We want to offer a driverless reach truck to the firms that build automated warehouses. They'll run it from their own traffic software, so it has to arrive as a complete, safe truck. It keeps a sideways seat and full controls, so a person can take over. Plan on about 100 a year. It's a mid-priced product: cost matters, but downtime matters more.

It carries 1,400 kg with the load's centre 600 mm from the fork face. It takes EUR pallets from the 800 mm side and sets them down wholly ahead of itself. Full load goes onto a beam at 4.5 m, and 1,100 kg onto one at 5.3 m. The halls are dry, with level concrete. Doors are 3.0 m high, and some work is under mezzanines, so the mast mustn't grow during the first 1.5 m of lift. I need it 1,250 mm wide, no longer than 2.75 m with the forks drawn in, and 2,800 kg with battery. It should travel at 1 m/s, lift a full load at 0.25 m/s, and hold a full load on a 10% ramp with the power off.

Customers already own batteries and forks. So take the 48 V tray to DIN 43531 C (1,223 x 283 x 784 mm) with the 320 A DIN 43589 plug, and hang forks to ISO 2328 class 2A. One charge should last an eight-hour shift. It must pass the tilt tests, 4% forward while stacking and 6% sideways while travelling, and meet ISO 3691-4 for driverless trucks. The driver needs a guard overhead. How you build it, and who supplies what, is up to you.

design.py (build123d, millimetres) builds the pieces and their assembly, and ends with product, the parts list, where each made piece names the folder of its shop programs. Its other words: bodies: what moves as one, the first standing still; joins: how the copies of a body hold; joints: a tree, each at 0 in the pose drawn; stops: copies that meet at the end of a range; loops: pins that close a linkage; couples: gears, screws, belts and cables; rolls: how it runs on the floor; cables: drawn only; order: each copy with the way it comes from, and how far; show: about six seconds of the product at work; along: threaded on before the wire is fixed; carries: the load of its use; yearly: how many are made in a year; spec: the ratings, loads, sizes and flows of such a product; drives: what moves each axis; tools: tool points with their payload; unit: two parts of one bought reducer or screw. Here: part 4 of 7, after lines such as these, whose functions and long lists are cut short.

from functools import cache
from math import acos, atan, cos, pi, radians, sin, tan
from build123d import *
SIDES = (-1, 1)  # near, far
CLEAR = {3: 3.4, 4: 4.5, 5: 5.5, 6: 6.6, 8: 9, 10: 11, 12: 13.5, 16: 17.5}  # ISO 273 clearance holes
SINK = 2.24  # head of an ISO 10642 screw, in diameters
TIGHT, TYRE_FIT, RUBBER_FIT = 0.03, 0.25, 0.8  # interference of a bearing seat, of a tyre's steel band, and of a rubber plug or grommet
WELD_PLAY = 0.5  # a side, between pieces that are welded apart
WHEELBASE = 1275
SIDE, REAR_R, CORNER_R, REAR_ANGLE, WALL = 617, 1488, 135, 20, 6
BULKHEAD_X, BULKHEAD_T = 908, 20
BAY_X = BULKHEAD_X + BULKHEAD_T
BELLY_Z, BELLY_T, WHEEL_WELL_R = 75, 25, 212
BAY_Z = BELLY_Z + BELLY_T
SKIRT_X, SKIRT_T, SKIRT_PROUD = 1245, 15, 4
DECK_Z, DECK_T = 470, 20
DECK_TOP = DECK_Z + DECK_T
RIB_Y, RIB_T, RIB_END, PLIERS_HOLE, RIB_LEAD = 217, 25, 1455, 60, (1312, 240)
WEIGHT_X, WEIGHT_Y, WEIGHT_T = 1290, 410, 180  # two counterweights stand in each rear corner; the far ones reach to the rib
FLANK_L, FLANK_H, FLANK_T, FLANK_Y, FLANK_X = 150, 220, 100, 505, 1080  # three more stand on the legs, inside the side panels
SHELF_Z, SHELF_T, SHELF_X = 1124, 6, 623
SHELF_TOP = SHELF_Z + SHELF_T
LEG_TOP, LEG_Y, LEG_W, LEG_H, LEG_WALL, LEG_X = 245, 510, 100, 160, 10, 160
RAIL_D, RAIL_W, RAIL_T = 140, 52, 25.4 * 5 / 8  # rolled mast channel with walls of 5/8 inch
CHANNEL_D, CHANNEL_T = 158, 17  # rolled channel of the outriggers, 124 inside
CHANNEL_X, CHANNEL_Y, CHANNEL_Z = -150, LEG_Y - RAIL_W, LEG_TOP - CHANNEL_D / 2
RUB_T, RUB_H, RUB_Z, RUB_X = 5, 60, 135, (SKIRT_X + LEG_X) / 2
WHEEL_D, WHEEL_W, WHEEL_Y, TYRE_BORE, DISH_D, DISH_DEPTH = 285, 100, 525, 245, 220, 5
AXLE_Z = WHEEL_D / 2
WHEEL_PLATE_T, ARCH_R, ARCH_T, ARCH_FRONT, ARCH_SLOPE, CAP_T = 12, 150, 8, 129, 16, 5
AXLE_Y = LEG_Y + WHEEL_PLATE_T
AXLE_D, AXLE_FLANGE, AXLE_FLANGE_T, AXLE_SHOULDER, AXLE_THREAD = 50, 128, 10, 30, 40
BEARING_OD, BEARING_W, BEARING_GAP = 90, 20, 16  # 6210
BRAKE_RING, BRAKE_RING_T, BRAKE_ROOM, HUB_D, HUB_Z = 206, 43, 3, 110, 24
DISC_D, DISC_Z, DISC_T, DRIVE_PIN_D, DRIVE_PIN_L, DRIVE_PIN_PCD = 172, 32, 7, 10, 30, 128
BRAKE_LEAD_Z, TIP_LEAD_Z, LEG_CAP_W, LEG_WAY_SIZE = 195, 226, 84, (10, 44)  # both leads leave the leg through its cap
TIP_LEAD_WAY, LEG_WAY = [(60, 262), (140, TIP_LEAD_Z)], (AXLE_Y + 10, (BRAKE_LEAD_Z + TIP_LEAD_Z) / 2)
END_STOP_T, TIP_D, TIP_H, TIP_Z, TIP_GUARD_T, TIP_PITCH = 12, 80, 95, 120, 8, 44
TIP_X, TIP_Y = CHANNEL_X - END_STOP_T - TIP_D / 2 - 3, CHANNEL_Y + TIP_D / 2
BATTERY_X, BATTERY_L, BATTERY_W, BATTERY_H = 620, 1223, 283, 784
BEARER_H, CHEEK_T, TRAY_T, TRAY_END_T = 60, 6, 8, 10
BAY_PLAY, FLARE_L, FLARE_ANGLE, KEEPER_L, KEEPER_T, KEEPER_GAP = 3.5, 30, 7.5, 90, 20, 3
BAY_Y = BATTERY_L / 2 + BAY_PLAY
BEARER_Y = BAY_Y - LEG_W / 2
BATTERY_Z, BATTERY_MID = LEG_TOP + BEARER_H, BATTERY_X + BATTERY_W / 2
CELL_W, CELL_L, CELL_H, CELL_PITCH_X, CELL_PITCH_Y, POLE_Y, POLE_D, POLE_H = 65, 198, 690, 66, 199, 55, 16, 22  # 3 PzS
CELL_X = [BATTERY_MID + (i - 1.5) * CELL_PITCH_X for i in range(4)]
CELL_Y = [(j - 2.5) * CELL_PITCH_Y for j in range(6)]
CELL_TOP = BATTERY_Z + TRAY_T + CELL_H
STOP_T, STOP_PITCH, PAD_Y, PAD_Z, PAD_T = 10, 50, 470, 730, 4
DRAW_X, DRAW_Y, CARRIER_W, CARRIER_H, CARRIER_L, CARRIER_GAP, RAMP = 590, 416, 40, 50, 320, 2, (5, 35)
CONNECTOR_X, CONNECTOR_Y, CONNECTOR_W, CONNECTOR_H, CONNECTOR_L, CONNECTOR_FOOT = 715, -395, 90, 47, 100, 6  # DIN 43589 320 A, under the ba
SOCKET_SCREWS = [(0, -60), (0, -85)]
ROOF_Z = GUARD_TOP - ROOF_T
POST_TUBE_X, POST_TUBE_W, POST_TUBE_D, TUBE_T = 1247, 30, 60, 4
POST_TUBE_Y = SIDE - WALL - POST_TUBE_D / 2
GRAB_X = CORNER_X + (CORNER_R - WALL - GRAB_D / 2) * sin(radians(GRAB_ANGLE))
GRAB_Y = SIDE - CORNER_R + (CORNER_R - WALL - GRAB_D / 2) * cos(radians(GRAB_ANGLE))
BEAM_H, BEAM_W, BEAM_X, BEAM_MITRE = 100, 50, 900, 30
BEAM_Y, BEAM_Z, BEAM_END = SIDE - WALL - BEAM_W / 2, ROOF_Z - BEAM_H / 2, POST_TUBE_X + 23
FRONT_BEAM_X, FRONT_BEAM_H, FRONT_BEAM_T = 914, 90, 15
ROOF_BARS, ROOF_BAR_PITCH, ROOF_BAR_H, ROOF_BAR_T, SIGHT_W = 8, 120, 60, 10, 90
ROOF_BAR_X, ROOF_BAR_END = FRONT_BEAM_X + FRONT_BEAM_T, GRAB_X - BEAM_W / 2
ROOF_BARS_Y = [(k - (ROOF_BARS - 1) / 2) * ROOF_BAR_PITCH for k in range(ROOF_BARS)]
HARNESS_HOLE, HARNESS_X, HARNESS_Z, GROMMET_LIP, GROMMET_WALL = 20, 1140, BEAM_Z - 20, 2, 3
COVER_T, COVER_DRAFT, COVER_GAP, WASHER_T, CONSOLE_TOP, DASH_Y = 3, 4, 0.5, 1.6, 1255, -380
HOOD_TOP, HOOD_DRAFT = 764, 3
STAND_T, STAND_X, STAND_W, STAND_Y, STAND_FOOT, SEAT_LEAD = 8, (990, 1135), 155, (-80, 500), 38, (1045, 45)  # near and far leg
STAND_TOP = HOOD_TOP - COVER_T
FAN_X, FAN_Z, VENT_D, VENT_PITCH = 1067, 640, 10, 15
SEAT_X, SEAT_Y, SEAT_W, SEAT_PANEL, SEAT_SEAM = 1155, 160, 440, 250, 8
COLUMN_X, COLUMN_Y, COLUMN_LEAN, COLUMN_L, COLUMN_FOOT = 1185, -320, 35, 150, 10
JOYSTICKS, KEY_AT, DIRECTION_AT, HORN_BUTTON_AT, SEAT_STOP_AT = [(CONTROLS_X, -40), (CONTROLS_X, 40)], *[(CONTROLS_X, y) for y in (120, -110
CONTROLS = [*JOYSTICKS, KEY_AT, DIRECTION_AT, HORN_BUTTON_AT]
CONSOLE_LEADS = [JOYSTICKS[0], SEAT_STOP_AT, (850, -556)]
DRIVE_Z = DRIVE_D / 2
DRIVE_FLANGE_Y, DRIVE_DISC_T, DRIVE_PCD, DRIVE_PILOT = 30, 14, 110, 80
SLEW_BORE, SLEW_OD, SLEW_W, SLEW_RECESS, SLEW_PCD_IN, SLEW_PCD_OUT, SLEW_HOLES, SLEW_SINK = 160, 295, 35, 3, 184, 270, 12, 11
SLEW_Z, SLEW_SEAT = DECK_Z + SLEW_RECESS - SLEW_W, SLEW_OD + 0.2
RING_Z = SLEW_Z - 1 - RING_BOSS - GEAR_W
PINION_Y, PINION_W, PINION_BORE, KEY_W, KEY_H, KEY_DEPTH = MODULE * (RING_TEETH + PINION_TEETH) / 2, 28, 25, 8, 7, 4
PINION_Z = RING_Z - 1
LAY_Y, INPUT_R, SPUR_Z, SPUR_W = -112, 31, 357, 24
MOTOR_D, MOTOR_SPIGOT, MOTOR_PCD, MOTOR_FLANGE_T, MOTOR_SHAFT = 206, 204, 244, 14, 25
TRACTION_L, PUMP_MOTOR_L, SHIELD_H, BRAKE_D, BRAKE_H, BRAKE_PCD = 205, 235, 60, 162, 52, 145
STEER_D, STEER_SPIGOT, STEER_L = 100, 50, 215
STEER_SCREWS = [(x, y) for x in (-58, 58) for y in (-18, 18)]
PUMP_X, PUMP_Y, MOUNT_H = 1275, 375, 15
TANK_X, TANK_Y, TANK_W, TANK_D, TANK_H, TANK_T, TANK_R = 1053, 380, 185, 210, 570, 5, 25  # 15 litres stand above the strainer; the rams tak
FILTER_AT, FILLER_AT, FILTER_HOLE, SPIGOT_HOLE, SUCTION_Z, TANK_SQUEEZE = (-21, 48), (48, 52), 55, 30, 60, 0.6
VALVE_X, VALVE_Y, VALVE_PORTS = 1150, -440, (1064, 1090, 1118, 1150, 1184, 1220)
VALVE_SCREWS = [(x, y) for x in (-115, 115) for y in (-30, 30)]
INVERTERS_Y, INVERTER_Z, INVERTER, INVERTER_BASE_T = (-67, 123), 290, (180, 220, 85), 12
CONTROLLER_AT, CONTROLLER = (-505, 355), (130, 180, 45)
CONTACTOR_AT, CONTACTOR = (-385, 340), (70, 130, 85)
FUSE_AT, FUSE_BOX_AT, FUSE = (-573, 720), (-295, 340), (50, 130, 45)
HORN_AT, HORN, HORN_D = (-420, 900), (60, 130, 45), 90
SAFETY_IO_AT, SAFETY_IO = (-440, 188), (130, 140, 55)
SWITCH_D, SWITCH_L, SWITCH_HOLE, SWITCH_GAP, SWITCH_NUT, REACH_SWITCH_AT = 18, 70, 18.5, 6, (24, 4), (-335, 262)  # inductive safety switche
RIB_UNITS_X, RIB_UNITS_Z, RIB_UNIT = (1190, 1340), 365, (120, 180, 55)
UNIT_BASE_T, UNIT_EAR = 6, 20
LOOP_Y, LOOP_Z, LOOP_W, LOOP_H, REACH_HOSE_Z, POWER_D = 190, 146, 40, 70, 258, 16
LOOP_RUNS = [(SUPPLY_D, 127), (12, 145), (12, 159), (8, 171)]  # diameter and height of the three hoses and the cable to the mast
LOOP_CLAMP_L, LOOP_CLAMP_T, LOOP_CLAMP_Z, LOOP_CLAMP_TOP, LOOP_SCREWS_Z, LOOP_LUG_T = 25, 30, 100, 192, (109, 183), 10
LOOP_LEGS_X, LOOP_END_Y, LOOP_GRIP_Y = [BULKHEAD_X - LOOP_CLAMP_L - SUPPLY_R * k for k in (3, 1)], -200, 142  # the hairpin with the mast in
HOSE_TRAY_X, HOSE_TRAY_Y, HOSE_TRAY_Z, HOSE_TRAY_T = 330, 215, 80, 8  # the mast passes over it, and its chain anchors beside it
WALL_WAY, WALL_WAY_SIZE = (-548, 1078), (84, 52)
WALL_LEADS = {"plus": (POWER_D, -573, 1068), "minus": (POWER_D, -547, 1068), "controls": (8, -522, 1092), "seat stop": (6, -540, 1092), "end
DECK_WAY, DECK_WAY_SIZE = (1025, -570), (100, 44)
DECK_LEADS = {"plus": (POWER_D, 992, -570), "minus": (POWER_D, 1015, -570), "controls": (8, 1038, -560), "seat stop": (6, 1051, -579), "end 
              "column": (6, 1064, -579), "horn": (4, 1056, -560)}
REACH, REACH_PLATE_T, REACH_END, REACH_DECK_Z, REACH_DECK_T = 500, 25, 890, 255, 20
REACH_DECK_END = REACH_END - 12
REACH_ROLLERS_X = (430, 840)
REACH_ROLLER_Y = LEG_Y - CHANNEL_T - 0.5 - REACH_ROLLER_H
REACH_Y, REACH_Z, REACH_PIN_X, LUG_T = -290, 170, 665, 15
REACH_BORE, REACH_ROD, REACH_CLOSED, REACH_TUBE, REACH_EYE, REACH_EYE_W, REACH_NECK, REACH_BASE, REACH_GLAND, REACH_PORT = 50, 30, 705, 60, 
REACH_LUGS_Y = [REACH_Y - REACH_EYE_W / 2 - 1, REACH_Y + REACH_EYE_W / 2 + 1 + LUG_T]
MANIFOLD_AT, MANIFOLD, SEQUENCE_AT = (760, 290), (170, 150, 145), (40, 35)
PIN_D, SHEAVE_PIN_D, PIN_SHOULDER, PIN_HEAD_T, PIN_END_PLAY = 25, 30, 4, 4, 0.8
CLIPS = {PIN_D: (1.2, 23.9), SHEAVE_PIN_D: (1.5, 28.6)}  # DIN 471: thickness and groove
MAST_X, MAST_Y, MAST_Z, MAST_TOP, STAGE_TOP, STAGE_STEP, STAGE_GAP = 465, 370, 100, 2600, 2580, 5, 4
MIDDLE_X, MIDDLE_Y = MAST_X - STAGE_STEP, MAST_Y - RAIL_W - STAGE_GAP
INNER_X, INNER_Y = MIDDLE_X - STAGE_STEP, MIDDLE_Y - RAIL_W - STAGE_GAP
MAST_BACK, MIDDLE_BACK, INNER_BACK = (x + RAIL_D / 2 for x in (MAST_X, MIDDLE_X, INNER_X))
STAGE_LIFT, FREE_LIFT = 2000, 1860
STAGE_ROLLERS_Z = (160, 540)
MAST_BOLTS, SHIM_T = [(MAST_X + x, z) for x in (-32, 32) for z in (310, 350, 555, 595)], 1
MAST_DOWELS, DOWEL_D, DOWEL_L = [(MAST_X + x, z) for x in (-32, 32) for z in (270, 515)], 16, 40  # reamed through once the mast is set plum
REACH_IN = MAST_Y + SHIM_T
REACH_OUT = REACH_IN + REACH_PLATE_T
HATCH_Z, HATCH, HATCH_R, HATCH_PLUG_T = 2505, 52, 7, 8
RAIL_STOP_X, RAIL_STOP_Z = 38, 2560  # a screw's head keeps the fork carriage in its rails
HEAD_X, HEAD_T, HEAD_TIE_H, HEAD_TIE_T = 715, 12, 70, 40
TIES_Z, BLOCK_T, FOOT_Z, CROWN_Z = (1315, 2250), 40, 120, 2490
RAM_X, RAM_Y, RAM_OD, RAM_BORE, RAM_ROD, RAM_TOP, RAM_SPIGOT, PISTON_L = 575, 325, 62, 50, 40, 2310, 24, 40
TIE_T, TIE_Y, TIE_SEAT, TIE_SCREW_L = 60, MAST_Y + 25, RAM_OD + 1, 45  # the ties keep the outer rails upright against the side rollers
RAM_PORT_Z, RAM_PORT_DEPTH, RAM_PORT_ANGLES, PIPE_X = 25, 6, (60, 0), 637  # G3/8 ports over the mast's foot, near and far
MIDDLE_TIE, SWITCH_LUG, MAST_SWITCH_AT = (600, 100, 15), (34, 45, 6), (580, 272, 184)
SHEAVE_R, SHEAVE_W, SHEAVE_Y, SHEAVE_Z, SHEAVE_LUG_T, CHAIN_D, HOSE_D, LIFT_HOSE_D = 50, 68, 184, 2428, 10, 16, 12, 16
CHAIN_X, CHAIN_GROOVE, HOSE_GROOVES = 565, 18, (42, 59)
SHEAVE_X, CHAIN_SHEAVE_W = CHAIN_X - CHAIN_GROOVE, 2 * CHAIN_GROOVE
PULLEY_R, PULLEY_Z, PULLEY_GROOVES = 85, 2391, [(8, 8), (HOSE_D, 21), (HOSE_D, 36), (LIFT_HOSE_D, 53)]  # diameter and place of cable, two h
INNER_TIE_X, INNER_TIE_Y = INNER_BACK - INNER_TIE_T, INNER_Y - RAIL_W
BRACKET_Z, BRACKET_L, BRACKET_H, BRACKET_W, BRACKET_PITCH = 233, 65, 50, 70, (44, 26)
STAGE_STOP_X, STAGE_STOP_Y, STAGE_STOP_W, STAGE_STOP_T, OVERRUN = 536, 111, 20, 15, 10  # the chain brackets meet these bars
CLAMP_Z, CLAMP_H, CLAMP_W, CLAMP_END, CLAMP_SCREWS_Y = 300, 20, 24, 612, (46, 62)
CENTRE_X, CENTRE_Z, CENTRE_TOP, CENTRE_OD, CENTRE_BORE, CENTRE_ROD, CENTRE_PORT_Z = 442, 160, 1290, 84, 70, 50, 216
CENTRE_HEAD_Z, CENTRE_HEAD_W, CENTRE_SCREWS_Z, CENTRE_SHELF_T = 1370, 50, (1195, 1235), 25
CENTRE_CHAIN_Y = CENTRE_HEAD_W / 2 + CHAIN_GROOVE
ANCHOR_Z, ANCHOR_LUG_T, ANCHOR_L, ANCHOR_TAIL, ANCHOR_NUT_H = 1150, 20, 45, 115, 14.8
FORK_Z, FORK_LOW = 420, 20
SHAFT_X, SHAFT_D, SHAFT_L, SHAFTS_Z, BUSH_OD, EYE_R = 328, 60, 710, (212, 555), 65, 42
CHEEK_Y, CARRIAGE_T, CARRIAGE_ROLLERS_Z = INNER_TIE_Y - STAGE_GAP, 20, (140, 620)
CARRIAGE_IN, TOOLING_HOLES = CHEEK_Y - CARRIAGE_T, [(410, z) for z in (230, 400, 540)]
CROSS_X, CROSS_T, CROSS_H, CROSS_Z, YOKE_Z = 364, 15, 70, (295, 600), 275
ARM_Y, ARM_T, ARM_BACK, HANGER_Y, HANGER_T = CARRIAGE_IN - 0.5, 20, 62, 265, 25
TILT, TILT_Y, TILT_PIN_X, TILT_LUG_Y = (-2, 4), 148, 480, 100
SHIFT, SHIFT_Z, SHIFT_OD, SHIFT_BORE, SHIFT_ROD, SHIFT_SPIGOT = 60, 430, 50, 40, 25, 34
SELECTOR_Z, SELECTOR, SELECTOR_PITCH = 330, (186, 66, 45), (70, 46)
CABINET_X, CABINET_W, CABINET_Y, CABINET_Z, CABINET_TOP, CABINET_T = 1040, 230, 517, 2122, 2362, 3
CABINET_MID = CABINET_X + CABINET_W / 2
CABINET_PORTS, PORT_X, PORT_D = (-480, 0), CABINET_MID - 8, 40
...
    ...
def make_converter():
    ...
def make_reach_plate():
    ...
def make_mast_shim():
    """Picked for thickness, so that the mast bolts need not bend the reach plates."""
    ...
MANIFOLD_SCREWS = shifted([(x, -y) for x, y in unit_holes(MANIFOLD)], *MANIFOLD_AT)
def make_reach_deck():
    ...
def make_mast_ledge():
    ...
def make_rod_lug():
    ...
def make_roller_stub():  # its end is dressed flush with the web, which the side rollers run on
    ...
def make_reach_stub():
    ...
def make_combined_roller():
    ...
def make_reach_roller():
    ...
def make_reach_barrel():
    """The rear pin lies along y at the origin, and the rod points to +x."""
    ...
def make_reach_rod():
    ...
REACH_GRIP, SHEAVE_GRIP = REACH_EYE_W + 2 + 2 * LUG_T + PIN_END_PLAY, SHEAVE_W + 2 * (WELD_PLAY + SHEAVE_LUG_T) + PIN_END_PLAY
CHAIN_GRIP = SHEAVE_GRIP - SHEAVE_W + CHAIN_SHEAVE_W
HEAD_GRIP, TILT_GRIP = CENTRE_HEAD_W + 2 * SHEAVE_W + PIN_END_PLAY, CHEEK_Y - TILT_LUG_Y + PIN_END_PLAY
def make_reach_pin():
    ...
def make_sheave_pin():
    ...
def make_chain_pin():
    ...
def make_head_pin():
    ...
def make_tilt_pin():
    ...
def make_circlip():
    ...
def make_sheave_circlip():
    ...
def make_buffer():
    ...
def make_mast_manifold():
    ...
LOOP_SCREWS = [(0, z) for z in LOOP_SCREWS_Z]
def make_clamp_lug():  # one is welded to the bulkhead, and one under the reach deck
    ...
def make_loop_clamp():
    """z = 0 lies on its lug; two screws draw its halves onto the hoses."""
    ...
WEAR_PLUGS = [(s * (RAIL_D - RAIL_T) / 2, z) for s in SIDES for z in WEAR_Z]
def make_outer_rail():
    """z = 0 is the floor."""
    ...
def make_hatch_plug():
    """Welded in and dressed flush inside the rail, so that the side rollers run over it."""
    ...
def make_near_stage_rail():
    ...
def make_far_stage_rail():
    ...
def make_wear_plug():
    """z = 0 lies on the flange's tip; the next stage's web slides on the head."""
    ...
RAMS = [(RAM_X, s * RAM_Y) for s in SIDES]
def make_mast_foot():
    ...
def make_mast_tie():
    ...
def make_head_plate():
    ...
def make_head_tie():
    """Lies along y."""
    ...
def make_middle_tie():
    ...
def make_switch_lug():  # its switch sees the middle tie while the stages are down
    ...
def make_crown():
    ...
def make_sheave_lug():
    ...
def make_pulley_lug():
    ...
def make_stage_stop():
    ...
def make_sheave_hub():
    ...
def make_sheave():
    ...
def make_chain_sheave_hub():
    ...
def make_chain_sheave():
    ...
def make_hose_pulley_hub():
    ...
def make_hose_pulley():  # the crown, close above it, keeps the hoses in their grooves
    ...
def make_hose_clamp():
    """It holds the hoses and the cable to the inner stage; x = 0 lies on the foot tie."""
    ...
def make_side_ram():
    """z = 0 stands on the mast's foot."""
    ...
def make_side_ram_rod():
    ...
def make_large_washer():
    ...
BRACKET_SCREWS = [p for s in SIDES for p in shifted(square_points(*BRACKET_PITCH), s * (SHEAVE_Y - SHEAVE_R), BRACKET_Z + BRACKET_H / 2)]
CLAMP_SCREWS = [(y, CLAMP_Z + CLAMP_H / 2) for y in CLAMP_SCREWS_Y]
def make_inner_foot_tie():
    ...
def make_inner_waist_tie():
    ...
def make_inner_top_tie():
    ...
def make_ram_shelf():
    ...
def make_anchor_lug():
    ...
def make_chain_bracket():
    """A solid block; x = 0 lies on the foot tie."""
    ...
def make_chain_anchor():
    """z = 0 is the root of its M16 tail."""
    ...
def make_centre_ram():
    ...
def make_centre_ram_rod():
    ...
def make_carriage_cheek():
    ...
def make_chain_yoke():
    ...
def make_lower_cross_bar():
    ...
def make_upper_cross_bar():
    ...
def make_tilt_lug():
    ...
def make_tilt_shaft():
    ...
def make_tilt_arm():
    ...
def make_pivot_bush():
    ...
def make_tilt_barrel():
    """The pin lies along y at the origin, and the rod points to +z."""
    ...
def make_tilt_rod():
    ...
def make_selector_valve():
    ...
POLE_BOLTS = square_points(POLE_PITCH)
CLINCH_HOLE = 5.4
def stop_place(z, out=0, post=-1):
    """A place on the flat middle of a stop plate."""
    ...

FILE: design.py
def nose_path():
    """The inner face of the nose: a foot on the skirt, a flank and the round tip, on both sides."""
    foot, flank = radians(NOSE_FOOT), radians(NOSE_FLANK)
    r, tip = REAR_R + SKIRT_PROUD, NOSE_X - NOSE_T - NOSE_R + NOSE_R / cos(flank)
    y = (tip * cos(foot) - r) / (tan(flank) * cos(foot) - sin(foot))
    knee, end = (tip - y * tan(flank), y), Vector(cos(foot), sin(foot)) * r + Vector(-sin(foot), cos(foot)) * 20
    return [(end.X, end.Y), (*knee, 3 * NOSE_T), (tip, 0, NOSE_R), (knee[0], -knee[1], 3 * NOSE_T), (end.X, -end.Y)]


def make_nose_wall():
    with BuildPart() as wall:
        extrude(Pos(0, 0, NOSE_Z) * strip(nose_path(), NOSE_T), NOSE_TOP - NOSE_Z)
        flank = radians(NOSE_FLANK)
        ends = [(nose_path()[2][0] - 175 * cos(flank) * tan(flank) + k * cos(flank), s * (175 * cos(flank) + k * sin(flank))) for s, k in ((1, -20), (1, 150), (-1, 150), (-1, -20))]
        extrude(Pos(0, 0, SCAN_SLOT_Z[0]) * outline(*ends), SCAN_SLOT_Z[1] - SCAN_SLOT_Z[0], mode=Mode.SUBTRACT)  # the scanner looks through it
        with Locations(*[nose_foot(s, z) for s in SIDES for z in NOSE_SCREWS_Z]):
            Hole(CLEAR[8] / 2, 2 * NOSE_T)
    return wall.part


def nose_plate(openings=()):
    with BuildPart() as plate:
        with BuildSketch():
            path = nose_path()
            add(outline(path[1][:2], path[2], path[3][:2]))
            add(outline((0, -SIDE), (REAR_R, -SIDE), (REAR_R, SIDE), (0, SIDE)) - Rectangle(2 * REAR_R, 480, mode=Mode.PRIVATE), mode=Mode.SUBTRACT)
            Circle(REAR_R + SKIRT_PROUD + 1, mode=Mode.SUBTRACT)
            if openings:
                holes(openings, CLEAR[5])
        extrude(amount=NOSE_T)
    return plate.part


def make_nose_top():
    return nose_plate([(SCANNER_X, s * SCANNER_PITCH / 2) for s in SIDES])


def make_nose_floor():
    return nose_plate()


def make_floor_scanner():
    """It hangs head down from z = 0."""
    r = SCANNER_D / 2
    with BuildPart() as scanner:
        turn((0, 0), (r, 0), (r, -95), (r - 6, -100), (r - 14, -146), (r - 10, -146), (r - 10, -154), (0, -154))
        for s in SIDES:
            bore((0, s * SCANNER_PITCH / 2, 0), -Z, 5, 12)
    return scanner.part


# ---------------------------------------------------------------- standard parts

def grommet(hole):
    """z = 0 is the underside of its lip."""
    r = (hole + RUBBER_FIT) / 2
    with BuildPart() as sleeve:
        turn((r - 2.4, -6), (r - 0.6, -6), (r, -5.4), (r, 0), (r + GROMMET_LIP, 0), (r + GROMMET_LIP, GROMMET_LIP, 0.8), (r - 2.4, GROMMET_LIP, 0.8))
    return sleeve.part


def make_cable_grommet():
    return grommet(HARNESS_HOLE)


def make_port_grommet():
    return grommet(PORT_D)


def block_grommet(middle, size, thickness, leads):
    """It is slit, and grips each lead (diameter, x, y) in a way of its own."""
    with BuildPart() as grip:
        with BuildSketch():
            RectangleRounded(size[0] + RUBBER_FIT, size[1] + RUBBER_FIT, min(12, size[0] // 3))
        extrude(amount=thickness)
        for d, x, y in leads:
            bore((x - middle[0], y - middle[1], 0), Z, d, thickness)
    return grip.part


def make_loop_grommet():
    return block_grommet((LOOP_Y, LOOP_Z), (LOOP_W, LOOP_H), BULKHEAD_T, [(d, LOOP_Y, z) for d, z in LOOP_RUNS])


def make_wall_grommet():
    return block_grommet(WALL_WAY, WALL_WAY_SIZE, BULKHEAD_T, WALL_LEADS.values())


def make_deck_grommet():
    return block_grommet(DECK_WAY, DECK_WAY_SIZE, DECK_T, DECK_LEADS.values())


def make_leg_grommet():
    return block_grommet(LEG_WAY, LEG_WAY_SIZE, CAP_T, [(5, LEG_WAY[0], z) for z in (BRAKE_LEAD_Z, TIP_LEAD_Z)])


def make_pane_washer():  # ISO 7093
    with BuildPart() as washer:
        ring(4.3, 12, 0, 1)
    return washer.part


def make_cover_washer():  # ISO 7093
    with BuildPart() as washer:
        ring(6.4, 18, 0, WASHER_T)
    return washer.part


def make_clinch_nut():
    with BuildPart() as nut:
        turn((2, -0.9), (CLINCH_HOLE / 2, -0.9), (CLINCH_HOLE / 2, 0), (3.95, 0), (3.95, 2), (2, 2))
    return nut.part


def shank(d, length):
    turn((0, 0), (0, -length), (d / 2 - 0.1 * d, -length), (d / 2, 0.1 * d - length), (d / 2, 0))


def hexagon(across, z0, z1, mode=Mode.ADD):
    with BuildSketch(Plane.XY.offset(z0)) as face:
        RegularPolygon(across / 2, 6, major_radius=False)
    extrude(face.sketch, z1 - z0, mode=mode)


ACROSS_FLATS = {5: 8, 6: 10, 8: 13, 10: 16, 12: 18, 16: 24}


@cache
def make_hex_bolt(d, length):  # ISO 4017
    with BuildPart() as bolt:
        shank(d, length)
        hexagon(ACROSS_FLATS[d], 0, {6: 4, 8: 5.3, 10: 6.4, 12: 7.5, 16: 10}[d])
    return bolt.part


@cache
def make_cap_screw(d, length):  # ISO 4762
    head, key = {3: (5.5, 2.5), 4: (7, 3), 5: (8.5, 4), 6: (10, 5), 8: (13, 6), 10: (16, 8), 12: (18, 10)}[d]
    with BuildPart() as screw:
        shank(d, length)
        turn((0, 0), (head / 2, 0), (head / 2, 0.9 * d), (head / 2 - 0.1 * d, d), (0, d))
        hexagon(key, 0.45 * d, d, Mode.SUBTRACT)
    return screw.part


@cache
def make_button_screw(d, length):  # ISO 7380
    head, key = {3: (5.7, 2), 4: (7.6, 2.5), 5: (9.5, 3), 6: (10.5, 4), 8: (14, 5)}[d]
    with BuildPart() as screw:
        shank(d, length)
        turn((0, 0), (head / 2, 0), (head / 2, 0.08 * d), (0.42 * head, 0.55 * d, 0.55 * d), (0, 0.55 * d))
        hexagon(key, 0.22 * d, d, Mode.SUBTRACT)
    return screw.part


@cache
def make_countersunk_screw(d, length):  # ISO 10642
    head = SINK * d / 2
    with BuildPart() as screw:
        shank(d, length)
        turn((0, 0), (head, 0), (0, -head))
        hexagon(0.6 * d, -0.44 * d, 0, Mode.SUBTRACT)
    return screw.part


@cache
def make_set_screw(d, length):  # ISO 4026
    with BuildPart() as screw:
        shank(d, length)
        hexagon(d / 2, -0.6 * d, 0, Mode.SUBTRACT)
    return screw.part


@cache
def make_nut(d):  # ISO 4032
    with BuildPart() as nut:
        hexagon(ACROSS_FLATS[d], 0, {6: 5.2, 8: 6.8, 16: ANCHOR_NUT_H}[d])
        Hole(d / 2)
    return nut.part


def make_dome_nut():  # DIN 1587 M8
    with BuildPart() as nut:
        hexagon(ACROSS_FLATS[8], 0, 6.4)
        turn((0, 0), (6.15, 0), (6.15, 16, 6), (0, 16))
        bore((0, 0, 0), Z, 8, 9.6)
    return nut.part


@cache
def make_dowel(d, length):  # ISO 2338
    r, c = d / 2, d / 10
    with BuildPart() as pin:
        turn((0, 0), (r - c, 0), (r, c), (r, length - c), (r - c, length), (0, length))
    return pin.part


# ---------------------------------------------------------------- places that several pieces share

RISE = (FORK_Z - FORK_LOW) / 2
HEAD_Z = CENTRE_HEAD_Z + RISE
BASE_PIN_X = REACH_PIN_X + REACH_CLOSED
PUMP_Z = DECK_TOP + MOUNT_H
TANK_TOP = BAY_Z + TANK_H
TANK_PORTS = [Pos(TANK_X + x, TANK_Y + y, TANK_TOP) for x, y in (FILTER_AT, FILLER_AT)] + [crosswise(TANK_X + TANK_W / 2, PUMP_Y, BAY_Z + SUCTION_Z)]
RIB_FACE = -RIB_Y - RIB_T
CABINET_FLOOR = CABINET_Z + CABINET_T
ORIGIN = Location()
DRIVE_AXLE = aim((WHEELBASE, 0, DRIVE_Z), Y)
ON_DECK = Pos(WHEELBASE, 0, DECK_TOP)
PINION_AT = Pos(WHEELBASE, PINION_Y, PINION_Z)
SEAT_AT = Pos(SEAT_X, SEAT_Y, HOOD_TOP)
HANDWHEEL_AT = aim(Vector(COLUMN_X, COLUMN_Y, SHELF_TOP) + COLUMN_WAY * COLUMN_L, COLUMN_WAY)
BOX_Y = WALL + BEAM_W + BOX_PAD_T - SIDE
FAN_AT = Plane((FAN_X, STAND_Y[0] + STAND_T, FAN_Z), -X, Y).location
BOX_AT = upright(BOX_Y, BOX_X, BOX_Z)
BUTTONS_AT = [BOX_AT * Pos(x, y, BOX_D) for x, y in BUTTONS]
SPOT_AT = crosswise(GRAB_X + BEAM_W / 2, 0, BEAM_Z)
REACH_AT = Pos(BASE_PIN_X, REACH_Y, REACH_Z) * Rot(0, 0, 180)
TILTS_AT = [aim((TILT_PIN_X, s * TILT_Y, FORK_Z + SHAFTS_Z[0]), -X, Z) for s in SIDES]
SHIFT_AT = upright(0, SHAFT_X, FORK_Z + SHIFT_Z)
SHEAVES_AT = [aim((CENTRE_X, s * CENTRE_HEAD_W / 2, HEAD_Z), Y * s) for s in SIDES]
CHAIN_SHEAVES_AT = [crosswise(SHEAVE_X, s * SHEAVE_Y, SHEAVE_Z) for s in SIDES]
PULLEY_AT = crosswise(SHEAVE_X, 0, PULLEY_Z)
REACH_PINS = [upright(REACH_LUGS_Y[0] - LUG_T, BASE_PIN_X, REACH_Z), aim((REACH_PIN_X, REACH_LUGS_Y[1], REACH_Z), Y)]
CHAIN_PINS = [place * Pos(0, 0, CHAIN_SHEAVE_W + WELD_PLAY + SHEAVE_LUG_T) for place in CHAIN_SHEAVES_AT]
SHEAVE_PIN = PULLEY_AT * Pos(0, 0, SHEAVE_W + WELD_PLAY + SHEAVE_LUG_T)
HEAD_PIN = upright(-CENTRE_HEAD_W / 2 - SHEAVE_W, CENTRE_X, HEAD_Z)
TILT_PINS = [aim((TILT_PIN_X, s * TILT_LUG_Y, FORK_Z + SHAFTS_Z[0]), Y * -s) for s in SIDES]
CIRCLIPS = [pin * Pos(0, 0, -grip - CLIPS[PIN_D][0] - 0.05) for pins, grip in ((REACH_PINS, REACH_GRIP), (TILT_PINS, TILT_GRIP), ([PINION_AT], 0)) for pin in pins]
SHEAVE_CIRCLIPS = [pin * Pos(0, 0, -grip - CLIPS[SHEAVE_PIN_D][0] - 0.05) for pins, grip in ((CHAIN_PINS, CHAIN_GRIP), ([HEAD_PIN], HEAD_GRIP), ([SHEAVE_PIN], SHEAVE_GRIP)) for pin in pins]
STUBS = [aim((x, s * y, z), Y * s) for x, y, heights in ((MAST_X, MIDDLE_Y, STAGE_ROLLERS_Z), (MIDDLE_X, INNER_Y, STAGE_ROLLERS_Z), (INNER_X, CHEEK_Y, [FORK_Z + z for z in CARRIAGE_ROLLERS_Z]))
         for s in SIDES for z in heights]
REACH_STUBS = [aim((x, s * REACH_OUT, CHANNEL_Z), Y * s) for s in SIDES for x in REACH_ROLLERS_X]
# x, y, the face of the plate, its thickness, and how far the anchor stands off it, to be taken up as the chain wears: outer stage, inner stage twice, carriage
ANCHORS = [(x, s * y, z, t, rise) for x, y, z, t, rise in (
    (CHAIN_X, SHEAVE_Y + SHEAVE_R, FOOT_Z + BLOCK_T, BLOCK_T, 40), (CHAIN_X, SHEAVE_Y - SHEAVE_R, BRACKET_Z + BRACKET_H, BRACKET_H, 30),
    (CENTRE_X + SHEAVE_R, CENTRE_CHAIN_Y, ANCHOR_Z + ANCHOR_LUG_T, ANCHOR_LUG_T, 60), (CENTRE_X - SHEAVE_R, CENTRE_CHAIN_Y, FORK_Z + YOKE_Z + CARRIAGE_T, CARRIAGE_T, 15)) for s in SIDES]
RAM_ENDS = standing(RAMS, FOOT_Z, -Z) + standing(RAMS, CROWN_Z + BLOCK_T)
RAMS_AT = [Pos(x, y, FOOT_Z + BLOCK_T) * Rot(0, 0, angle) for (x, y), angle in zip(RAMS, RAM_PORT_ANGLES)]
LOOP_CLAMPS_AT = [upright(LOOP_Y + LOOP_CLAMP_T / 2, BULKHEAD_X - LOOP_CLAMP_L / 2), crosswise(LOOP_LEGS_X[0] - LOOP_CLAMP_T / 2, LOOP_GRIP_Y)]
CONNECTOR_AT = Pos(CONNECTOR_X, CONNECTOR_Y, SHELF_Z)
# The safety switches face the reach deck and the middle tie; each has a nut on both sides of its plate
SWITCHES_AT = [aim((x + SWITCH_GAP, *at), -X) for x, at in ((REACH_DECK_END, REACH_SWITCH_AT), (MIDDLE_BACK + MIDDLE_TIE[2], MAST_SWITCH_AT[1:]))]
SWITCH_NUTS = [aim((x + k, *at), way, Z) for x, t, at in ((BULKHEAD_X, BULKHEAD_T, REACH_SWITCH_AT), (MAST_SWITCH_AT[0], SWITCH_LUG[2], MAST_SWITCH_AT[1:])) for k, way in ((0, -X), (t, X))]
POLE_POINTS = shifted(POLE_BOLTS, CABINET_MID, 0)
BOARD_POINTS = shifted(BOARD_HOLES, CABINET_MID, BOARD_Y)
GROMMETS = [
    *standing([(POST_TUBE_X, s * POST_TUBE_Y) for s in SIDES], DECK_Z, -Z),
    aim((RIB_LEAD[0], RIB_Y + RIB_T, RIB_LEAD[1]), Y),
    *standing(CONSOLE_LEADS, SHELF_TOP),
    aim((COLUMN_X, COLUMN_Y, SHELF_Z), -Z),
    *[aim((HARNESS_X, s * (BEAM_Y - BEAM_W / 2), HARNESS_Z), Y * -s) for s in SIDES],
    *standing([(POST_TUBE_X, s * BEAM_Y) for s in SIDES], BEAM_Z - BEAM_H / 2 + TUBE_T),
    aim((GRAB_X - BEAM_W / 2, 0, BEAM_Z), -X),
    aim((*SEAT_LEAD, STAND_TOP - STAND_T), -Z),
    *[aim((CABINET_MID, 0, z), Z * s) for z, s in ((CABINET_TOP, -1), (POLE_TOP + POLE_PLATE_T, 1), (LIDAR_Z - POLE_PLATE_T, -1))],
    BOX_AT * Pos(*BOX_LEAD, -HANGER_PLATE_T) * Rot(180, 0, 0),
]
STOPS_AT = [stop_place(STOP_BUTTON_Z, post=s) for s in SIDES] + [Pos(*SEAT_STOP_AT, CONSOLE_TOP)] + [Pos(0, 0, SHELF_TOP) * end_stop_place(s) for s in SIDES]
TIPS = [(TIP_X, s * TIP_Y) for s in SIDES]
PANEL_NUTS = (standing(CONTROLS, CONSOLE_TOP - COVER_T, -Z) + [aim((CABINET_MID, BEACON_Y, CABINET_TOP - CABINET_T), -Z)]
              + [place * Pos(0, 0, -t) * Rot(180, 0, 0) for place, t in [(b, BOX_T) for b in BUTTONS_AT] + list(zip(STOPS_AT, [STOP_PLATE_T] * 2 + [COVER_T] * 3))]
              + standing(ANTENNAS, CABINET_TOP - CABINET_T, -Z))


def axles(z, points=((0, 0),)):
    """Places on both load axles, z outward from the wheel plates."""
    return [aim((0, s * (AXLE_Y + z), AXLE_Z), Y * s, X * -s) * Pos(x, y) for s in SIDES for x, y in points]


def rails(x, y):
    return [Pos(x, -y, 0), Pos(x, y, 0) * Rot(0, 0, 180)]


def on(place, points, z):
    return [place * Pos(x, y, z) for x, y in points]


if __name__ == "__main__":
    assembly = Compound(children=[
        # Chassis and guard, one weldment
        crosswise(BULKHEAD_X) * make_bulkhead(),  # Bulkhead-1
        Pos(0, 0, BELLY_Z) * make_belly_plate(),  # Belly plate-1
        Pos(0, 0, DECK_Z) * make_deck(),  # Deck-1
        *placed(make_rib(), pair(RIB_Y, RIB_T)),  # Rib
        *placed(make_counterweight(), [Pos(0, 0, BAY_Z + (k + 1) * WEIGHT_T) * Rot(180, 0, 0) for k in range(2)]),  # Counterweight
        *placed(make_far_counterweight(), [Pos(0, 0, BAY_Z + k * WEIGHT_T) for k in range(2)]),  # Far counterweight
        *placed(make_flank_weight(), [*pair(FLANK_Y, FLANK_T, FLANK_X, LEG_TOP), upright(FLANK_Y + FLANK_T, BAY_X, LEG_TOP)]),  # Flank weight
        Pos(0, 0, HOSE_TRAY_Z) * make_hose_tray(),  # Hose tray-1
        ORIGIN * make_skirt(),  # Skirt-1
        ORIGIN * make_near_side_panel(),  # Near side panel-1
        ORIGIN * make_end_panel(),  # End panel-1
        ORIGIN * make_far_side_panel(),  # Far side panel-1
        ORIGIN * make_near_post(),  # Near post-1
        ORIGIN * make_far_post(),  # Far post-1
        ORIGIN * make_seat_trim(),  # Seat trim-1

        *placed(make_leg_tube(), [aim((x, s * (LEG_Y + LEG_W / 2), LEG_TOP - LEG_H / 2), X * s) for s, x in zip(SIDES, (SKIRT_X, LEG_X))]),  # Leg tube
        *placed(make_leg_cap(), [aim((LEG_X, 0, 0), -X), crosswise(LEG_X - CAP_T)]),  # Leg cap
        *placed(make_reach_channel(), [aim((CHANNEL_X, s * LEG_Y, CHANNEL_Z), X, Z * s) for s in SIDES]),  # Reach channel
        *placed(make_rub_strip(), pair(LEG_Y + LEG_W, RUB_T, RUB_X, RUB_Z)),  # Rub strip
        *placed(make_wheel_plate(), pair(LEG_Y, WHEEL_PLATE_T, 0, AXLE_Z)),  # Wheel plate
        *placed(make_wheel_arch(), pair(CHANNEL_Y, SIDE - CHANNEL_Y, 0, AXLE_Z)),  # Wheel arch
        *placed(make_arch_cheek(), pair(CHANNEL_Y, ARCH_T, 0, AXLE_Z)),  # Arch cheek
        *placed(make_battery_bearer(), [crosswise(BATTERY_X, s * BEARER_Y, LEG_TOP + BEARER_H / 2) for s in SIDES]),  # Battery bearer
        *placed(make_bearer_cap(), [crosswise(BATTERY_X, s * BEARER_Y, LEG_TOP + BEARER_H / 2) for s in SIDES]),  # Bearer cap
        *placed(make_battery_pad(), [crosswise(BULKHEAD_X - PAD_T, s * PAD_Y, PAD_Z) for s in SIDES]),  # Battery pad
        upright(-BAY_Y) * make_battery_cheek(),  # Battery cheek-1
        upright(BAY_Y) * make_far_battery_cheek(),  # Far battery cheek-1
        *placed(make_battery_keeper(), pair(SIDE - WALL - KEEPER_T, KEEPER_T)),  # Battery keeper
        Pos(0, 0, SHELF_TOP) * make_battery_roof(),  # Battery roof-1
        Pos(0, 0, SHELF_Z) * make_dash_shelf(),  # Dash shelf-1
        *placed(make_cylinder_lug(), [upright(y, BASE_PIN_X, REACH_Z) for y in REACH_LUGS_Y]),  # Cylinder lug
        *placed(make_post_tube(), [Pos(POST_TUBE_X, s * POST_TUBE_Y, DECK_TOP) for s in SIDES]),  # Post tube
        *placed(make_grab_tube(), [Pos(GRAB_X, s * GRAB_Y, DECK_TOP) for s in SIDES]),  # Grab tube
        Pos(0, -BEAM_Y, BEAM_Z) * make_side_beam(),  # Side beam-1
        Pos(0, BEAM_Y, BEAM_Z) * make_far_side_beam(),  # Far side beam-1
        *placed(make_beam_cap(), [aim((BEAM_X, s * BEAM_Y, BEAM_Z), (-cos(radians(BEAM_MITRE)), 0, -sin(radians(BEAM_MITRE)))) for s in SIDES]),  # Beam cap
        upright(BOX_Y, 0, BEAM_Z) * make_beam_pad(),  # Beam pad-1
        Pos(GRAB_X, 0, BEAM_Z) * make_rear_beam(),  # Rear beam-1
        crosswise(FRONT_BEAM_X, 0, ROOF_Z - FRONT_BEAM_H) * make_front_beam(),  # Front beam-1
        *placed(make_roof_bar(), [upright(y + ROOF_BAR_T / 2, (ROOF_BAR_X + ROOF_BAR_END) / 2, ROOF_Z - ROOF_BAR_H) for y in ROOF_BARS_Y]),  # Roof bar
        Pos(0, 0, ROOF_Z) * make_roof_plate(),  # Roof plate-1
        *placed(make_beam_plug(), [crosswise(BEAM_END, s * BEAM_Y, BEAM_Z) for s in SIDES]),  # Beam plug
        *placed(make_cable_grommet(), GROMMETS),  # Cable grommet
        crosswise(BULKHEAD_X, LOOP_Y, LOOP_Z) * make_loop_grommet(),  # Loop grommet-1
        crosswise(BULKHEAD_X, *WALL_WAY) * make_wall_grommet(),  # Wall grommet-1
        *placed(make_leg_grommet(), [crosswise(LEG_X - CAP_T, s * LEG_WAY[0], LEG_WAY[1]) for s in SIDES]),  # Leg grommet
        Pos(*DECK_WAY, DECK_Z) * make_deck_grommet(),  # Deck grommet-1
        # Ends and flanks of the outriggers
        *placed(make_reach_stop(), [aim((CHANNEL_X - END_STOP_T, s * LEG_Y, CHANNEL_Z), X, Z * s) for s in SIDES]),  # Reach stop
        *placed(make_cap_screw(10, 30), [aim((CHANNEL_X - END_STOP_T, s * (LEG_Y - y), CHANNEL_Z + z), -X) for s in SIDES for y, z in END_STOP_SCREWS]),  # Reach stop screw
        *placed(make_tip_guard(), [Pos(x, y, z) for x, y in TIPS for z in (TIP_Z - TIP_GUARD_T, TIP_Z + TIP_H)]),  # Tip guard
        *placed(make_tip_scanner(), standing(TIPS, TIP_Z)),  # Tip scanner
        *placed(make_button_screw(5, 16), standing([(x, y + s * TIP_PITCH / 2) for x, y in TIPS for s in SIDES], TIP_Z + TIP_H + TIP_GUARD_T)),  # Tip screw
        *placed(make_contact_edge(), [aim((RUB_X, s * (LEG_Y + LEG_W + RUB_T), RUB_Z), Y * s) for s in SIDES]),  # Contact edge
        *placed(make_corner_edge(), [Pos(0, 0, RUB_Z) * Rot(180, 0, 0), Pos(0, 0, RUB_Z)]),  # Corner edge
        # Load wheels
        *placed(make_stub_axle(), axles(0)),  # Stub axle
        *placed(make_cap_screw(10, 20), axles(AXLE_FLANGE_T, AXLE_SCREWS)),  # Axle screw
        *placed(make_wheel_brake(), axles(0)),  # Wheel brake
        *placed(make_wheel_brake_disc(), axles(0)),  # Wheel brake disc
        *placed(make_cap_screw(6, 45), axles(BRAKE_RING_T - 8, WHEEL_BRAKE_SCREWS)),  # Wheel brake screw
        *placed(make_dowel(DRIVE_PIN_D, DRIVE_PIN_L), axles(WHEEL_Y - AXLE_Y + POCKET_Z - DRIVE_PIN_L / 2, DRIVE_PINS)),  # Drive pin
        *placed(make_wheel_centre(), axles(WHEEL_Y - AXLE_Y)),  # Wheel centre
        *placed(make_load_tyre(), axles(WHEEL_Y - AXLE_Y)),  # Load tyre
        *placed(make_wheel_bearing_inner(), axles(AXLE_SHOULDER) + axles(SEAT_END - BEARING_W)),  # Wheel bearing inner
        *placed(make_wheel_bearing_outer(), axles(AXLE_SHOULDER) + axles(SEAT_END - BEARING_W)),  # Wheel bearing outer
        *placed(make_bearing_spacer(), axles(AXLE_SHOULDER + BEARING_W)),  # Bearing spacer
        *placed(make_axle_nut(), axles(SEAT_END)),  # Axle nut
        *placed(make_hub_cap(), axles(WHEEL_Y + WHEEL_W - AXLE_Y)),  # Hub cap
        # Drive and steering
        Pos(WHEELBASE, 0, SLEW_Z) * make_slewing_outer_ring(),  # Slewing outer ring-1
        Pos(WHEELBASE, 0, SLEW_Z) * make_slewing_inner_ring(),  # Slewing inner ring-1
        *placed(make_cap_screw(10, 40), standing(shifted(SLEW_OUTER, WHEELBASE, 0), SLEW_Z + SLEW_SINK, -Z)),  # Slewing screw
        *placed(make_cap_screw(10, 70), standing(shifted(SLEW_INNER, WHEELBASE, 0), SLEW_Z + SLEW_W - 1 - SLEW_SINK)),  # Ring gear screw
        Pos(WHEELBASE, 0, RING_Z) * make_ring_gear(),  # Ring gear-1
        Pos(WHEELBASE, 0, 0) * make_gearbox(),  # Gearbox-1
        *placed(make_taper_cup(), [DRIVE_AXLE * Pos(0, 0, OUTPUT_BEARINGS_Y[0] + TAPER_W) * Rot(180, 0, 0), DRIVE_AXLE * Pos(0, 0, OUTPUT_BEARINGS_Y[1])]),  # Taper cup
        DRIVE_AXLE * Pos(0, 0, SEAL_Y) * make_gearbox_seal(),  # Gearbox seal-1
        Pos(WHEELBASE, 0, 0) * make_gearbox_input(),  # Gearbox input-1
        Pos(WHEELBASE, 0, 0) * make_input_coupling(),  # Input coupling-1
        Pos(WHEELBASE, LAY_Y, 0) * make_gearbox_layshaft(),  # Gearbox layshaft-1
        DRIVE_AXLE * make_gearbox_output(),  # Gearbox output-1
        DRIVE_AXLE * make_drive_rim(),  # Drive rim-1
        DRIVE_AXLE * make_drive_tyre(),  # Drive tyre-1
        *placed(make_hex_bolt(12, 30), on(DRIVE_AXLE, DRIVE_BOLTS, DRIVE_FLANGE_Y + 14 + DRIVE_DISC_T)),  # Wheel bolt
        ON_DECK * make_traction_motor(),  # Traction motor-1
        ON_DECK * Pos(0, 0, TRACTION_L - SHIELD_H) * make_traction_shield(),  # Traction shield-1
        ON_DECK * make_traction_rotor(),  # Traction rotor-1
        *placed(make_hex_bolt(10, 30), on(ON_DECK, MOTOR_SCREWS, MOTOR_FLANGE_T)),  # Motor bolt
        ON_DECK * Pos(0, 0, TRACTION_L) * make_brake(),  # Brake-1
        ON_DECK * Pos(0, 0, TRACTION_L) * make_brake_disc(),  # Brake disc-1
        *placed(make_cap_screw(6, 55), on(ON_DECK, BRAKE_SCREWS, TRACTION_L + BRAKE_H - 8)),  # Brake screw
        ON_DECK * Pos(0, PINION_Y) * make_steering_motor(),  # Steering motor-1
        PINION_AT * make_steering_shaft(),  # Steering shaft-1
        PINION_AT * make_steering_pinion(),  # Steering pinion-1
        *placed(make_pinion_key(), [PINION_AT * Rot(0, 0, angle) for angle in (0, 180)]),  # Pinion key
        *placed(make_cap_screw(8, 25), on(ON_DECK * Pos(0, PINION_Y), STEER_SCREWS, 10)),  # Steering screw
        ON_DECK * Pos(0, PINION_Y, STEER_L) * make_steering_encoder(),  # Steering encoder-1
        *placed(make_cap_screw(4, 12), on(ON_DECK * Pos(0, PINION_Y), square_points(50)[::3], STEER_L + 4)),  # Encoder screw
        # Hydraulic supply
        Pos(PUMP_X, PUMP_Y, PUMP_Z) * make_pump_motor(),  # Pump motor-1
        Pos(PUMP_X, PUMP_Y, PUMP_Z + PUMP_MOTOR_L - SHIELD_H) * make_pump_shield(),  # Pump shield-1
        *placed(make_rubber_mount(), on(Pos(PUMP_X, PUMP_Y), MOTOR_SCREWS, DECK_TOP)),  # Rubber mount
        *placed(make_hex_bolt(10, 45), on(Pos(PUMP_X, PUMP_Y), MOTOR_SCREWS, PUMP_Z + MOTOR_FLANGE_T)),  # Mount bolt
        Pos(PUMP_X, PUMP_Y, PUMP_Z) * Rot(0, 0, 180) * make_gear_pump(),  # Gear pump-1
        *placed(make_hex_bolt(10, 25), standing(shifted(PUMP_SCREWS, PUMP_X, PUMP_Y), PUMP_Z - 12, -Z)),  # Pump bolt
        Pos(TANK_X, TANK_Y, BAY_Z) * make_oil_tank(),  # Oil tank-1
        *placed(make_filter_grommet(), TANK_PORTS[::2]),  # Filter grommet
        TANK_PORTS[1] * make_spigot_grommet(),  # Spigot grommet-1
        TANK_PORTS[0] * Pos(0, 0, GROMMET_LIP) * make_return_filter(),  # Return filter-1
        TANK_PORTS[1] * Pos(0, 0, GROMMET_LIP) * make_filler_cap(),  # Filler cap-1
        TANK_PORTS[2] * Pos(0, 0, GROMMET_LIP) * make_suction_spigot(),  # Suction spigot-1
        Pos(VALVE_X, VALVE_Y, BAY_Z) * make_valve_block(),  # Valve block-1
        *placed(make_cap_screw(8, 25), on(Pos(VALVE_X, VALVE_Y), VALVE_SCREWS, BAY_Z + 10)),  # Valve screw
        # Power electrics
        *placed(make_inverter(), [crosswise(BAY_X, y, INVERTER_Z) for y in INVERTERS_Y]),  # Inverter
        *placed(make_cap_screw(6, 25), on(crosswise(BAY_X), INVERTER_SCREWS, INVERTER_BASE_T)),  # Inverter screw
        crosswise(BAY_X, *CONTROLLER_AT) * make_truck_controller(),  # Truck controller-1
        crosswise(BAY_X, *CONTACTOR_AT) * make_contactor(),  # Contactor-1
        crosswise(BAY_X, *FUSE_AT) * make_main_fuse(),  # Main fuse-1
        crosswise(BAY_X, *FUSE_BOX_AT) * make_fuse_box(),  # Fuse box-1
        crosswise(BAY_X, *HORN_AT) * make_horn(),  # Horn-1
        crosswise(BAY_X, *SAFETY_IO_AT) * make_safety_module(),  # Safety module-1
        *placed(make_safety_switch(), SWITCHES_AT),  # Safety switch
        *placed(make_switch_nut(), SWITCH_NUTS),  # Switch nut
        upright(RIB_FACE, RIB_UNITS_X[0], RIB_UNITS_Z) * make_steering_amplifier(),  # Steering amplifier-1
        upright(RIB_FACE, RIB_UNITS_X[1], RIB_UNITS_Z) * make_converter(),  # Converter-1
        *placed(make_cap_screw(6, 16), on(crosswise(BAY_X), BULKHEAD_SCREWS, UNIT_BASE_T) + on(upright(RIB_FACE), RIB_SCREWS, UNIT_BASE_T)),  # Unit screw
        # Battery
        *placed(make_tray_end(), pair(BATTERY_L / 2 - TRAY_END_T, TRAY_END_T, BATTERY_MID, BATTERY_Z)),  # Tray end
        *placed(make_tray_wall(), [crosswise(x, 0, BATTERY_Z) for x in (BATTERY_X, BATTERY_X + BATTERY_W - TRAY_T)]),  # Tray wall
        Pos(BATTERY_MID, 0, BATTERY_Z) * make_tray_floor(),  # Tray floor-1
        *placed(make_draw_lug(), [Pos(DRAW_X, s * DRAW_Y, BATTERY_Z) for s in SIDES]),  # Draw lug
        *placed(make_cell(), [Pos(x, y, BATTERY_Z + TRAY_T) for x in CELL_X for y in CELL_Y]),  # Cell
        *placed(make_cell_link(), [Pos(x, y + CELL_PITCH_Y / 2, CELL_TOP + 3) * Rot(0, 0, 90) for x in CELL_X for y in CELL_Y[:-1]]),  # Cell link
        *placed(make_row_link(), [Pos(x + CELL_PITCH_X / 2, s * (CELL_Y[-1] + POLE_Y), CELL_TOP + 3) for x, s in zip(CELL_X, (1, -1, 1))]),  # Row link
        CONNECTOR_AT * make_battery_plug(),  # Battery plug-1
        CONNECTOR_AT * make_battery_socket(),  # Battery socket-1
        *placed(make_cap_screw(6, 60), [place * Rot(180, 0, 0) for place in on(CONNECTOR_AT, SOCKET_SCREWS, -CONNECTOR_FOOT - CONNECTOR_H)]),  # Socket screw
        *placed(make_battery_stop(), [crosswise(BATTERY_X - STOP_T, s * BEARER_Y, LEG_TOP + BEARER_H / 2) for s in SIDES]),  # Battery stop
        *placed(make_hex_bolt(10, 20), [aim((BATTERY_X - STOP_T, s * BEARER_Y + k * STOP_PITCH / 2, LEG_TOP + BEARER_H / 2), -X) for s in SIDES for k in SIDES]),  # Stop bolt
        # Reach carriage
        *placed(make_reach_plate(), pair(REACH_IN, REACH_PLATE_T)),  # Reach plate
        Pos(0, 0, REACH_DECK_Z) * make_reach_deck(),  # Reach deck-1
        Pos(RAM_X + 17, 0, MAST_Z) * make_mast_ledge(),  # Mast ledge-1
        *placed(make_battery_carrier(), [Pos(DRAW_X, s * DRAW_Y, BATTERY_Z - CARRIER_GAP) for s in SIDES]),  # Battery carrier
        *placed(make_rod_lug(), [upright(y, REACH_PIN_X, REACH_Z) for y in REACH_LUGS_Y]),  # Rod lug
        *placed(make_reach_stub(), REACH_STUBS),  # Reach stub
        *placed(make_reach_roller(), [stub * Pos(0, 0, REACH_ROLLER_Y - REACH_OUT) for stub in REACH_STUBS]),  # Reach roller
        REACH_AT * make_reach_barrel(),  # Reach barrel-1
        REACH_AT * make_reach_rod(),  # Reach rod-1
        *placed(make_reach_pin(), REACH_PINS),  # Reach pin
        *placed(make_buffer(), [aim((BULKHEAD_X, y, z), -X) for y, z in BUFFERS] + [crosswise(CHANNEL_X, s * (LEG_Y - (CHANNEL_T + RAIL_W) / 2), CHANNEL_Z) for s in SIDES]),  # Buffer
        aim((*MANIFOLD_AT, REACH_DECK_Z), -Z) * make_mast_manifold(),  # Mast manifold-1
        *placed(make_cap_screw(6, 16), standing(MANIFOLD_SCREWS, REACH_DECK_Z - UNIT_BASE_T, -Z)),  # Manifold screw
        *placed(make_clamp_lug(), [place * Pos(0, 0, -LOOP_LUG_T) for place in LOOP_CLAMPS_AT]),  # Clamp lug
        *placed(make_loop_clamp(), LOOP_CLAMPS_AT),  # Loop clamp
        *placed(make_cap_screw(6, 40), [screw for place in LOOP_CLAMPS_AT for screw in on(place, LOOP_SCREWS, LOOP_CLAMP_T)]),  # Loop screw
        # Mast
        *placed(make_outer_rail(), rails(MAST_X, MAST_Y)),  # Outer rail
        *placed(make_hatch_plug(), pair(MAST_Y - RAIL_T, HATCH_PLUG_T, MAST_X, HATCH_Z)),  # Hatch plug
        Pos(0, 0, FOOT_Z) * make_mast_foot(),  # Mast foot-1
        crosswise(*MAST_SWITCH_AT[:2], FOOT_Z + BLOCK_T) * make_switch_lug(),  # Switch lug-1
        *placed(make_mast_tie(), [Pos(0, 0, z) for z in TIES_Z]),  # Mast tie
        *placed(make_head_plate(), pair(MAST_Y - HEAD_T, HEAD_T)),  # Head plate
        Pos(HEAD_X - HEAD_TIE_T / 2, 0, MAST_TOP - HEAD_TIE_H / 2) * make_head_tie(),  # Head tie-1
        *placed(make_mast_shim(), pair(MAST_Y, SHIM_T)),  # Mast shim
        *placed(make_hex_bolt(12, 40), [aim((x, s * REACH_OUT, z), Y * s) for s in SIDES for x, z in MAST_BOLTS]),  # Mast bolt
        *placed(make_dowel(DOWEL_D, DOWEL_L), [aim((x, s * REACH_OUT, z), Y * -s) for s in SIDES for x, z in MAST_DOWELS]),  # Mast dowel
        *placed(make_side_ram(), RAMS_AT),  # Side ram
        *placed(make_side_ram_rod(), standing(RAMS, FOOT_Z + BLOCK_T)),  # Side ram rod
        *placed(make_large_washer(), RAM_ENDS),  # Large washer
        *placed(make_hex_bolt(10, 20), [place * Pos(0, 0, 2.5) for place in RAM_ENDS]),  # Ram bolt
        *placed(make_hex_bolt(10, TIE_SCREW_L), [aim((RAM_X, s * (RAM_Y + RAM_OD / 2 + TIE_SCREW_L), z + TIE_T / 2), Y * s) for s in SIDES for z in TIES_Z]),  # Tie screw
        *placed(make_near_stage_rail(), [rails(MIDDLE_X, MIDDLE_Y)[0], rails(INNER_X, INNER_Y)[0]]),  # Near stage rail
        *placed(make_far_stage_rail(), [rails(MIDDLE_X, MIDDLE_Y)[1], rails(INNER_X, INNER_Y)[1]]),  # Far stage rail
        *placed(make_wear_plug(), [rail * aim((x, RAIL_W, z), Y) for rail in rails(MAST_X, MAST_Y) + rails(MIDDLE_X, MIDDLE_Y) for x, z in WEAR_PLUGS]),  # Wear plug
        *placed(make_roller_stub(), STUBS),  # Roller stub
        *placed(make_combined_roller(), [stub * Pos(0, 0, STAGE_GAP) for stub in STUBS]),  # Combined roller
        *placed(make_cap_screw(12, 16), [aim((INNER_X - RAIL_STOP_X, s * (INNER_Y - RAIL_T), RAIL_STOP_Z), Y * -s) for s in SIDES]),  # Rail stop screw
        crosswise(MIDDLE_BACK, 0, MAST_Z) * make_middle_tie(),  # Middle tie-1
        Pos(0, 0, CROWN_Z) * make_crown(),  # Crown-1
        *placed(make_sheave_lug(), [place * Pos(0, 0, z) for place in CHAIN_SHEAVES_AT for z in (-WELD_PLAY - SHEAVE_LUG_T, CHAIN_SHEAVE_W + WELD_PLAY)]),  # Sheave lug
        *placed(make_pulley_lug(), [PULLEY_AT * Pos(0, 0, z) for z in (-WELD_PLAY - SHEAVE_LUG_T, SHEAVE_W + WELD_PLAY)]),  # Pulley lug
        *placed(make_stage_stop(), [crosswise(STAGE_STOP_X, s * STAGE_STOP_Y, BRACKET_Z + BRACKET_H + STAGE_LIFT + OVERRUN) for s in SIDES]),  # Stage stop
        *placed(make_chain_sheave_hub(), CHAIN_SHEAVES_AT),  # Chain sheave hub
        *placed(make_chain_sheave(), CHAIN_SHEAVES_AT),  # Chain sheave

        *placed(make_chain_pin(), CHAIN_PINS),  # Chain pin
        PULLEY_AT * make_hose_pulley_hub(),  # Hose pulley hub-1
        PULLEY_AT * make_hose_pulley(),  # Hose pulley-1
        *placed(make_sheave_hub(), SHEAVES_AT),  # Sheave hub
        *placed(make_sheave(), SHEAVES_AT),  # Sheave
        SHEAVE_PIN * make_sheave_pin(),  # Sheave pin-1
        crosswise(INNER_TIE_X) * make_inner_foot_tie(),  # Inner foot tie-1
        crosswise(INNER_TIE_X) * make_inner_waist_tie(),  # Inner waist tie-1
        crosswise(INNER_TIE_X) * make_inner_top_tie(),  # Inner top tie-1
        Pos(CENTRE_X, 0, CENTRE_Z - CENTRE_SHELF_T) * make_ram_shelf(),  # Ram shelf-1
        *placed(make_anchor_lug(), [Pos(CENTRE_X + SHEAVE_R, s * CENTRE_CHAIN_Y, ANCHOR_Z) for s in SIDES]),  # Anchor lug
        *placed(make_chain_bracket(), [Pos(INNER_BACK, s * (SHEAVE_Y - SHEAVE_R), BRACKET_Z) for s in SIDES]),  # Chain bracket
        *placed(make_cap_screw(12, 80), on(crosswise(INNER_BACK), BRACKET_SCREWS, BRACKET_L)),  # Bracket bolt
        Pos(INNER_BACK, 0, CLAMP_Z) * make_hose_clamp(),  # Hose clamp-1
        *placed(make_cap_screw(6, 20), on(crosswise(INNER_BACK), CLAMP_SCREWS, UNIT_BASE_T)),  # Clamp screw
        Pos(CENTRE_X, 0, CENTRE_Z) * make_centre_ram(),  # Centre ram-1
        Pos(CENTRE_X, 0, CENTRE_Z + RISE) * make_centre_ram_rod(),  # Centre ram rod-1
        *placed(make_countersunk_screw(10, 30), [crosswise(INNER_BACK, 0, z) for z in CENTRE_SCREWS_Z]),  # Centre ram bolt
        HEAD_PIN * make_head_pin(),  # Head pin-1
        *placed(make_chain_anchor(), [Pos(x, y, z + rise) for x, y, z, t, rise in ANCHORS]),  # Chain anchor
        *placed(make_nut(16), [aim((x, y, z - t), -Z, Y) for x, y, z, t, rise in ANCHORS]),  # Anchor nut
        *placed(make_nut(16), [aim((x, y, z), Z, Y) for x, y, z, t, rise in ANCHORS]),  # Anchor lock nut
        *placed(make_circlip(), CIRCLIPS),  # Circlip
        *placed(make_sheave_circlip(), SHEAVE_CIRCLIPS),  # Sheave circlip
        # Fork carriage
        *placed(make_carriage_cheek(), pair(CARRIAGE_IN, CARRIAGE_T, 0, FORK_Z)),  # Carriage cheek
        Pos(0, 0, FORK_Z + YOKE_Z) * make_chain_yoke(),  # Chain yoke-1
        crosswise(CROSS_X, 0, FORK_Z + CROSS_Z[0]) * make_lower_cross_bar(),  # Lower cross bar-1
        crosswise(CROSS_X, 0, FORK_Z + CROSS_Z[1]) * make_upper_cross_bar(),  # Upper cross bar-1
        *placed(make_tilt_lug(), pair(TILT_LUG_Y, LUG_T, 0, FORK_Z)),  # Tilt lug
        *placed(make_pivot_bush(), pair(CARRIAGE_IN, CARRIAGE_T, SHAFT_X, FORK_Z + SHAFTS_Z[1])),  # Pivot bush
        *placed(make_tilt_pin(), TILT_PINS),  # Tilt pin
        aim((CROSS_X, 0, FORK_Z + SELECTOR_Z), -X) * make_selector_valve(),  # Selector valve-1
        *placed(make_cap_screw(6, 16), on(aim((CROSS_X, 0, FORK_Z + SELECTOR_Z), -X), SELECTOR_SCREWS, UNIT_BASE_T)),  # Selector screw
        *placed(make_tilt_barrel(), TILTS_AT),  # Tilt barrel
        *placed(make_tilt_rod(), TILTS_AT),  # Tilt rod
        *placed(make_tilt_shaft(), [upright(SHAFT_L / 2, SHAFT_X, FORK_Z + z) * Rot(0, 0, angle) for z, angle in zip(SHAFTS_Z, (180, 0))]),  # Tilt shaft
        *placed(make_tilt_arm(), pair(ARM_Y - ARM_T, ARM_T, SHAFT_X, FORK_Z)),  # Tilt arm
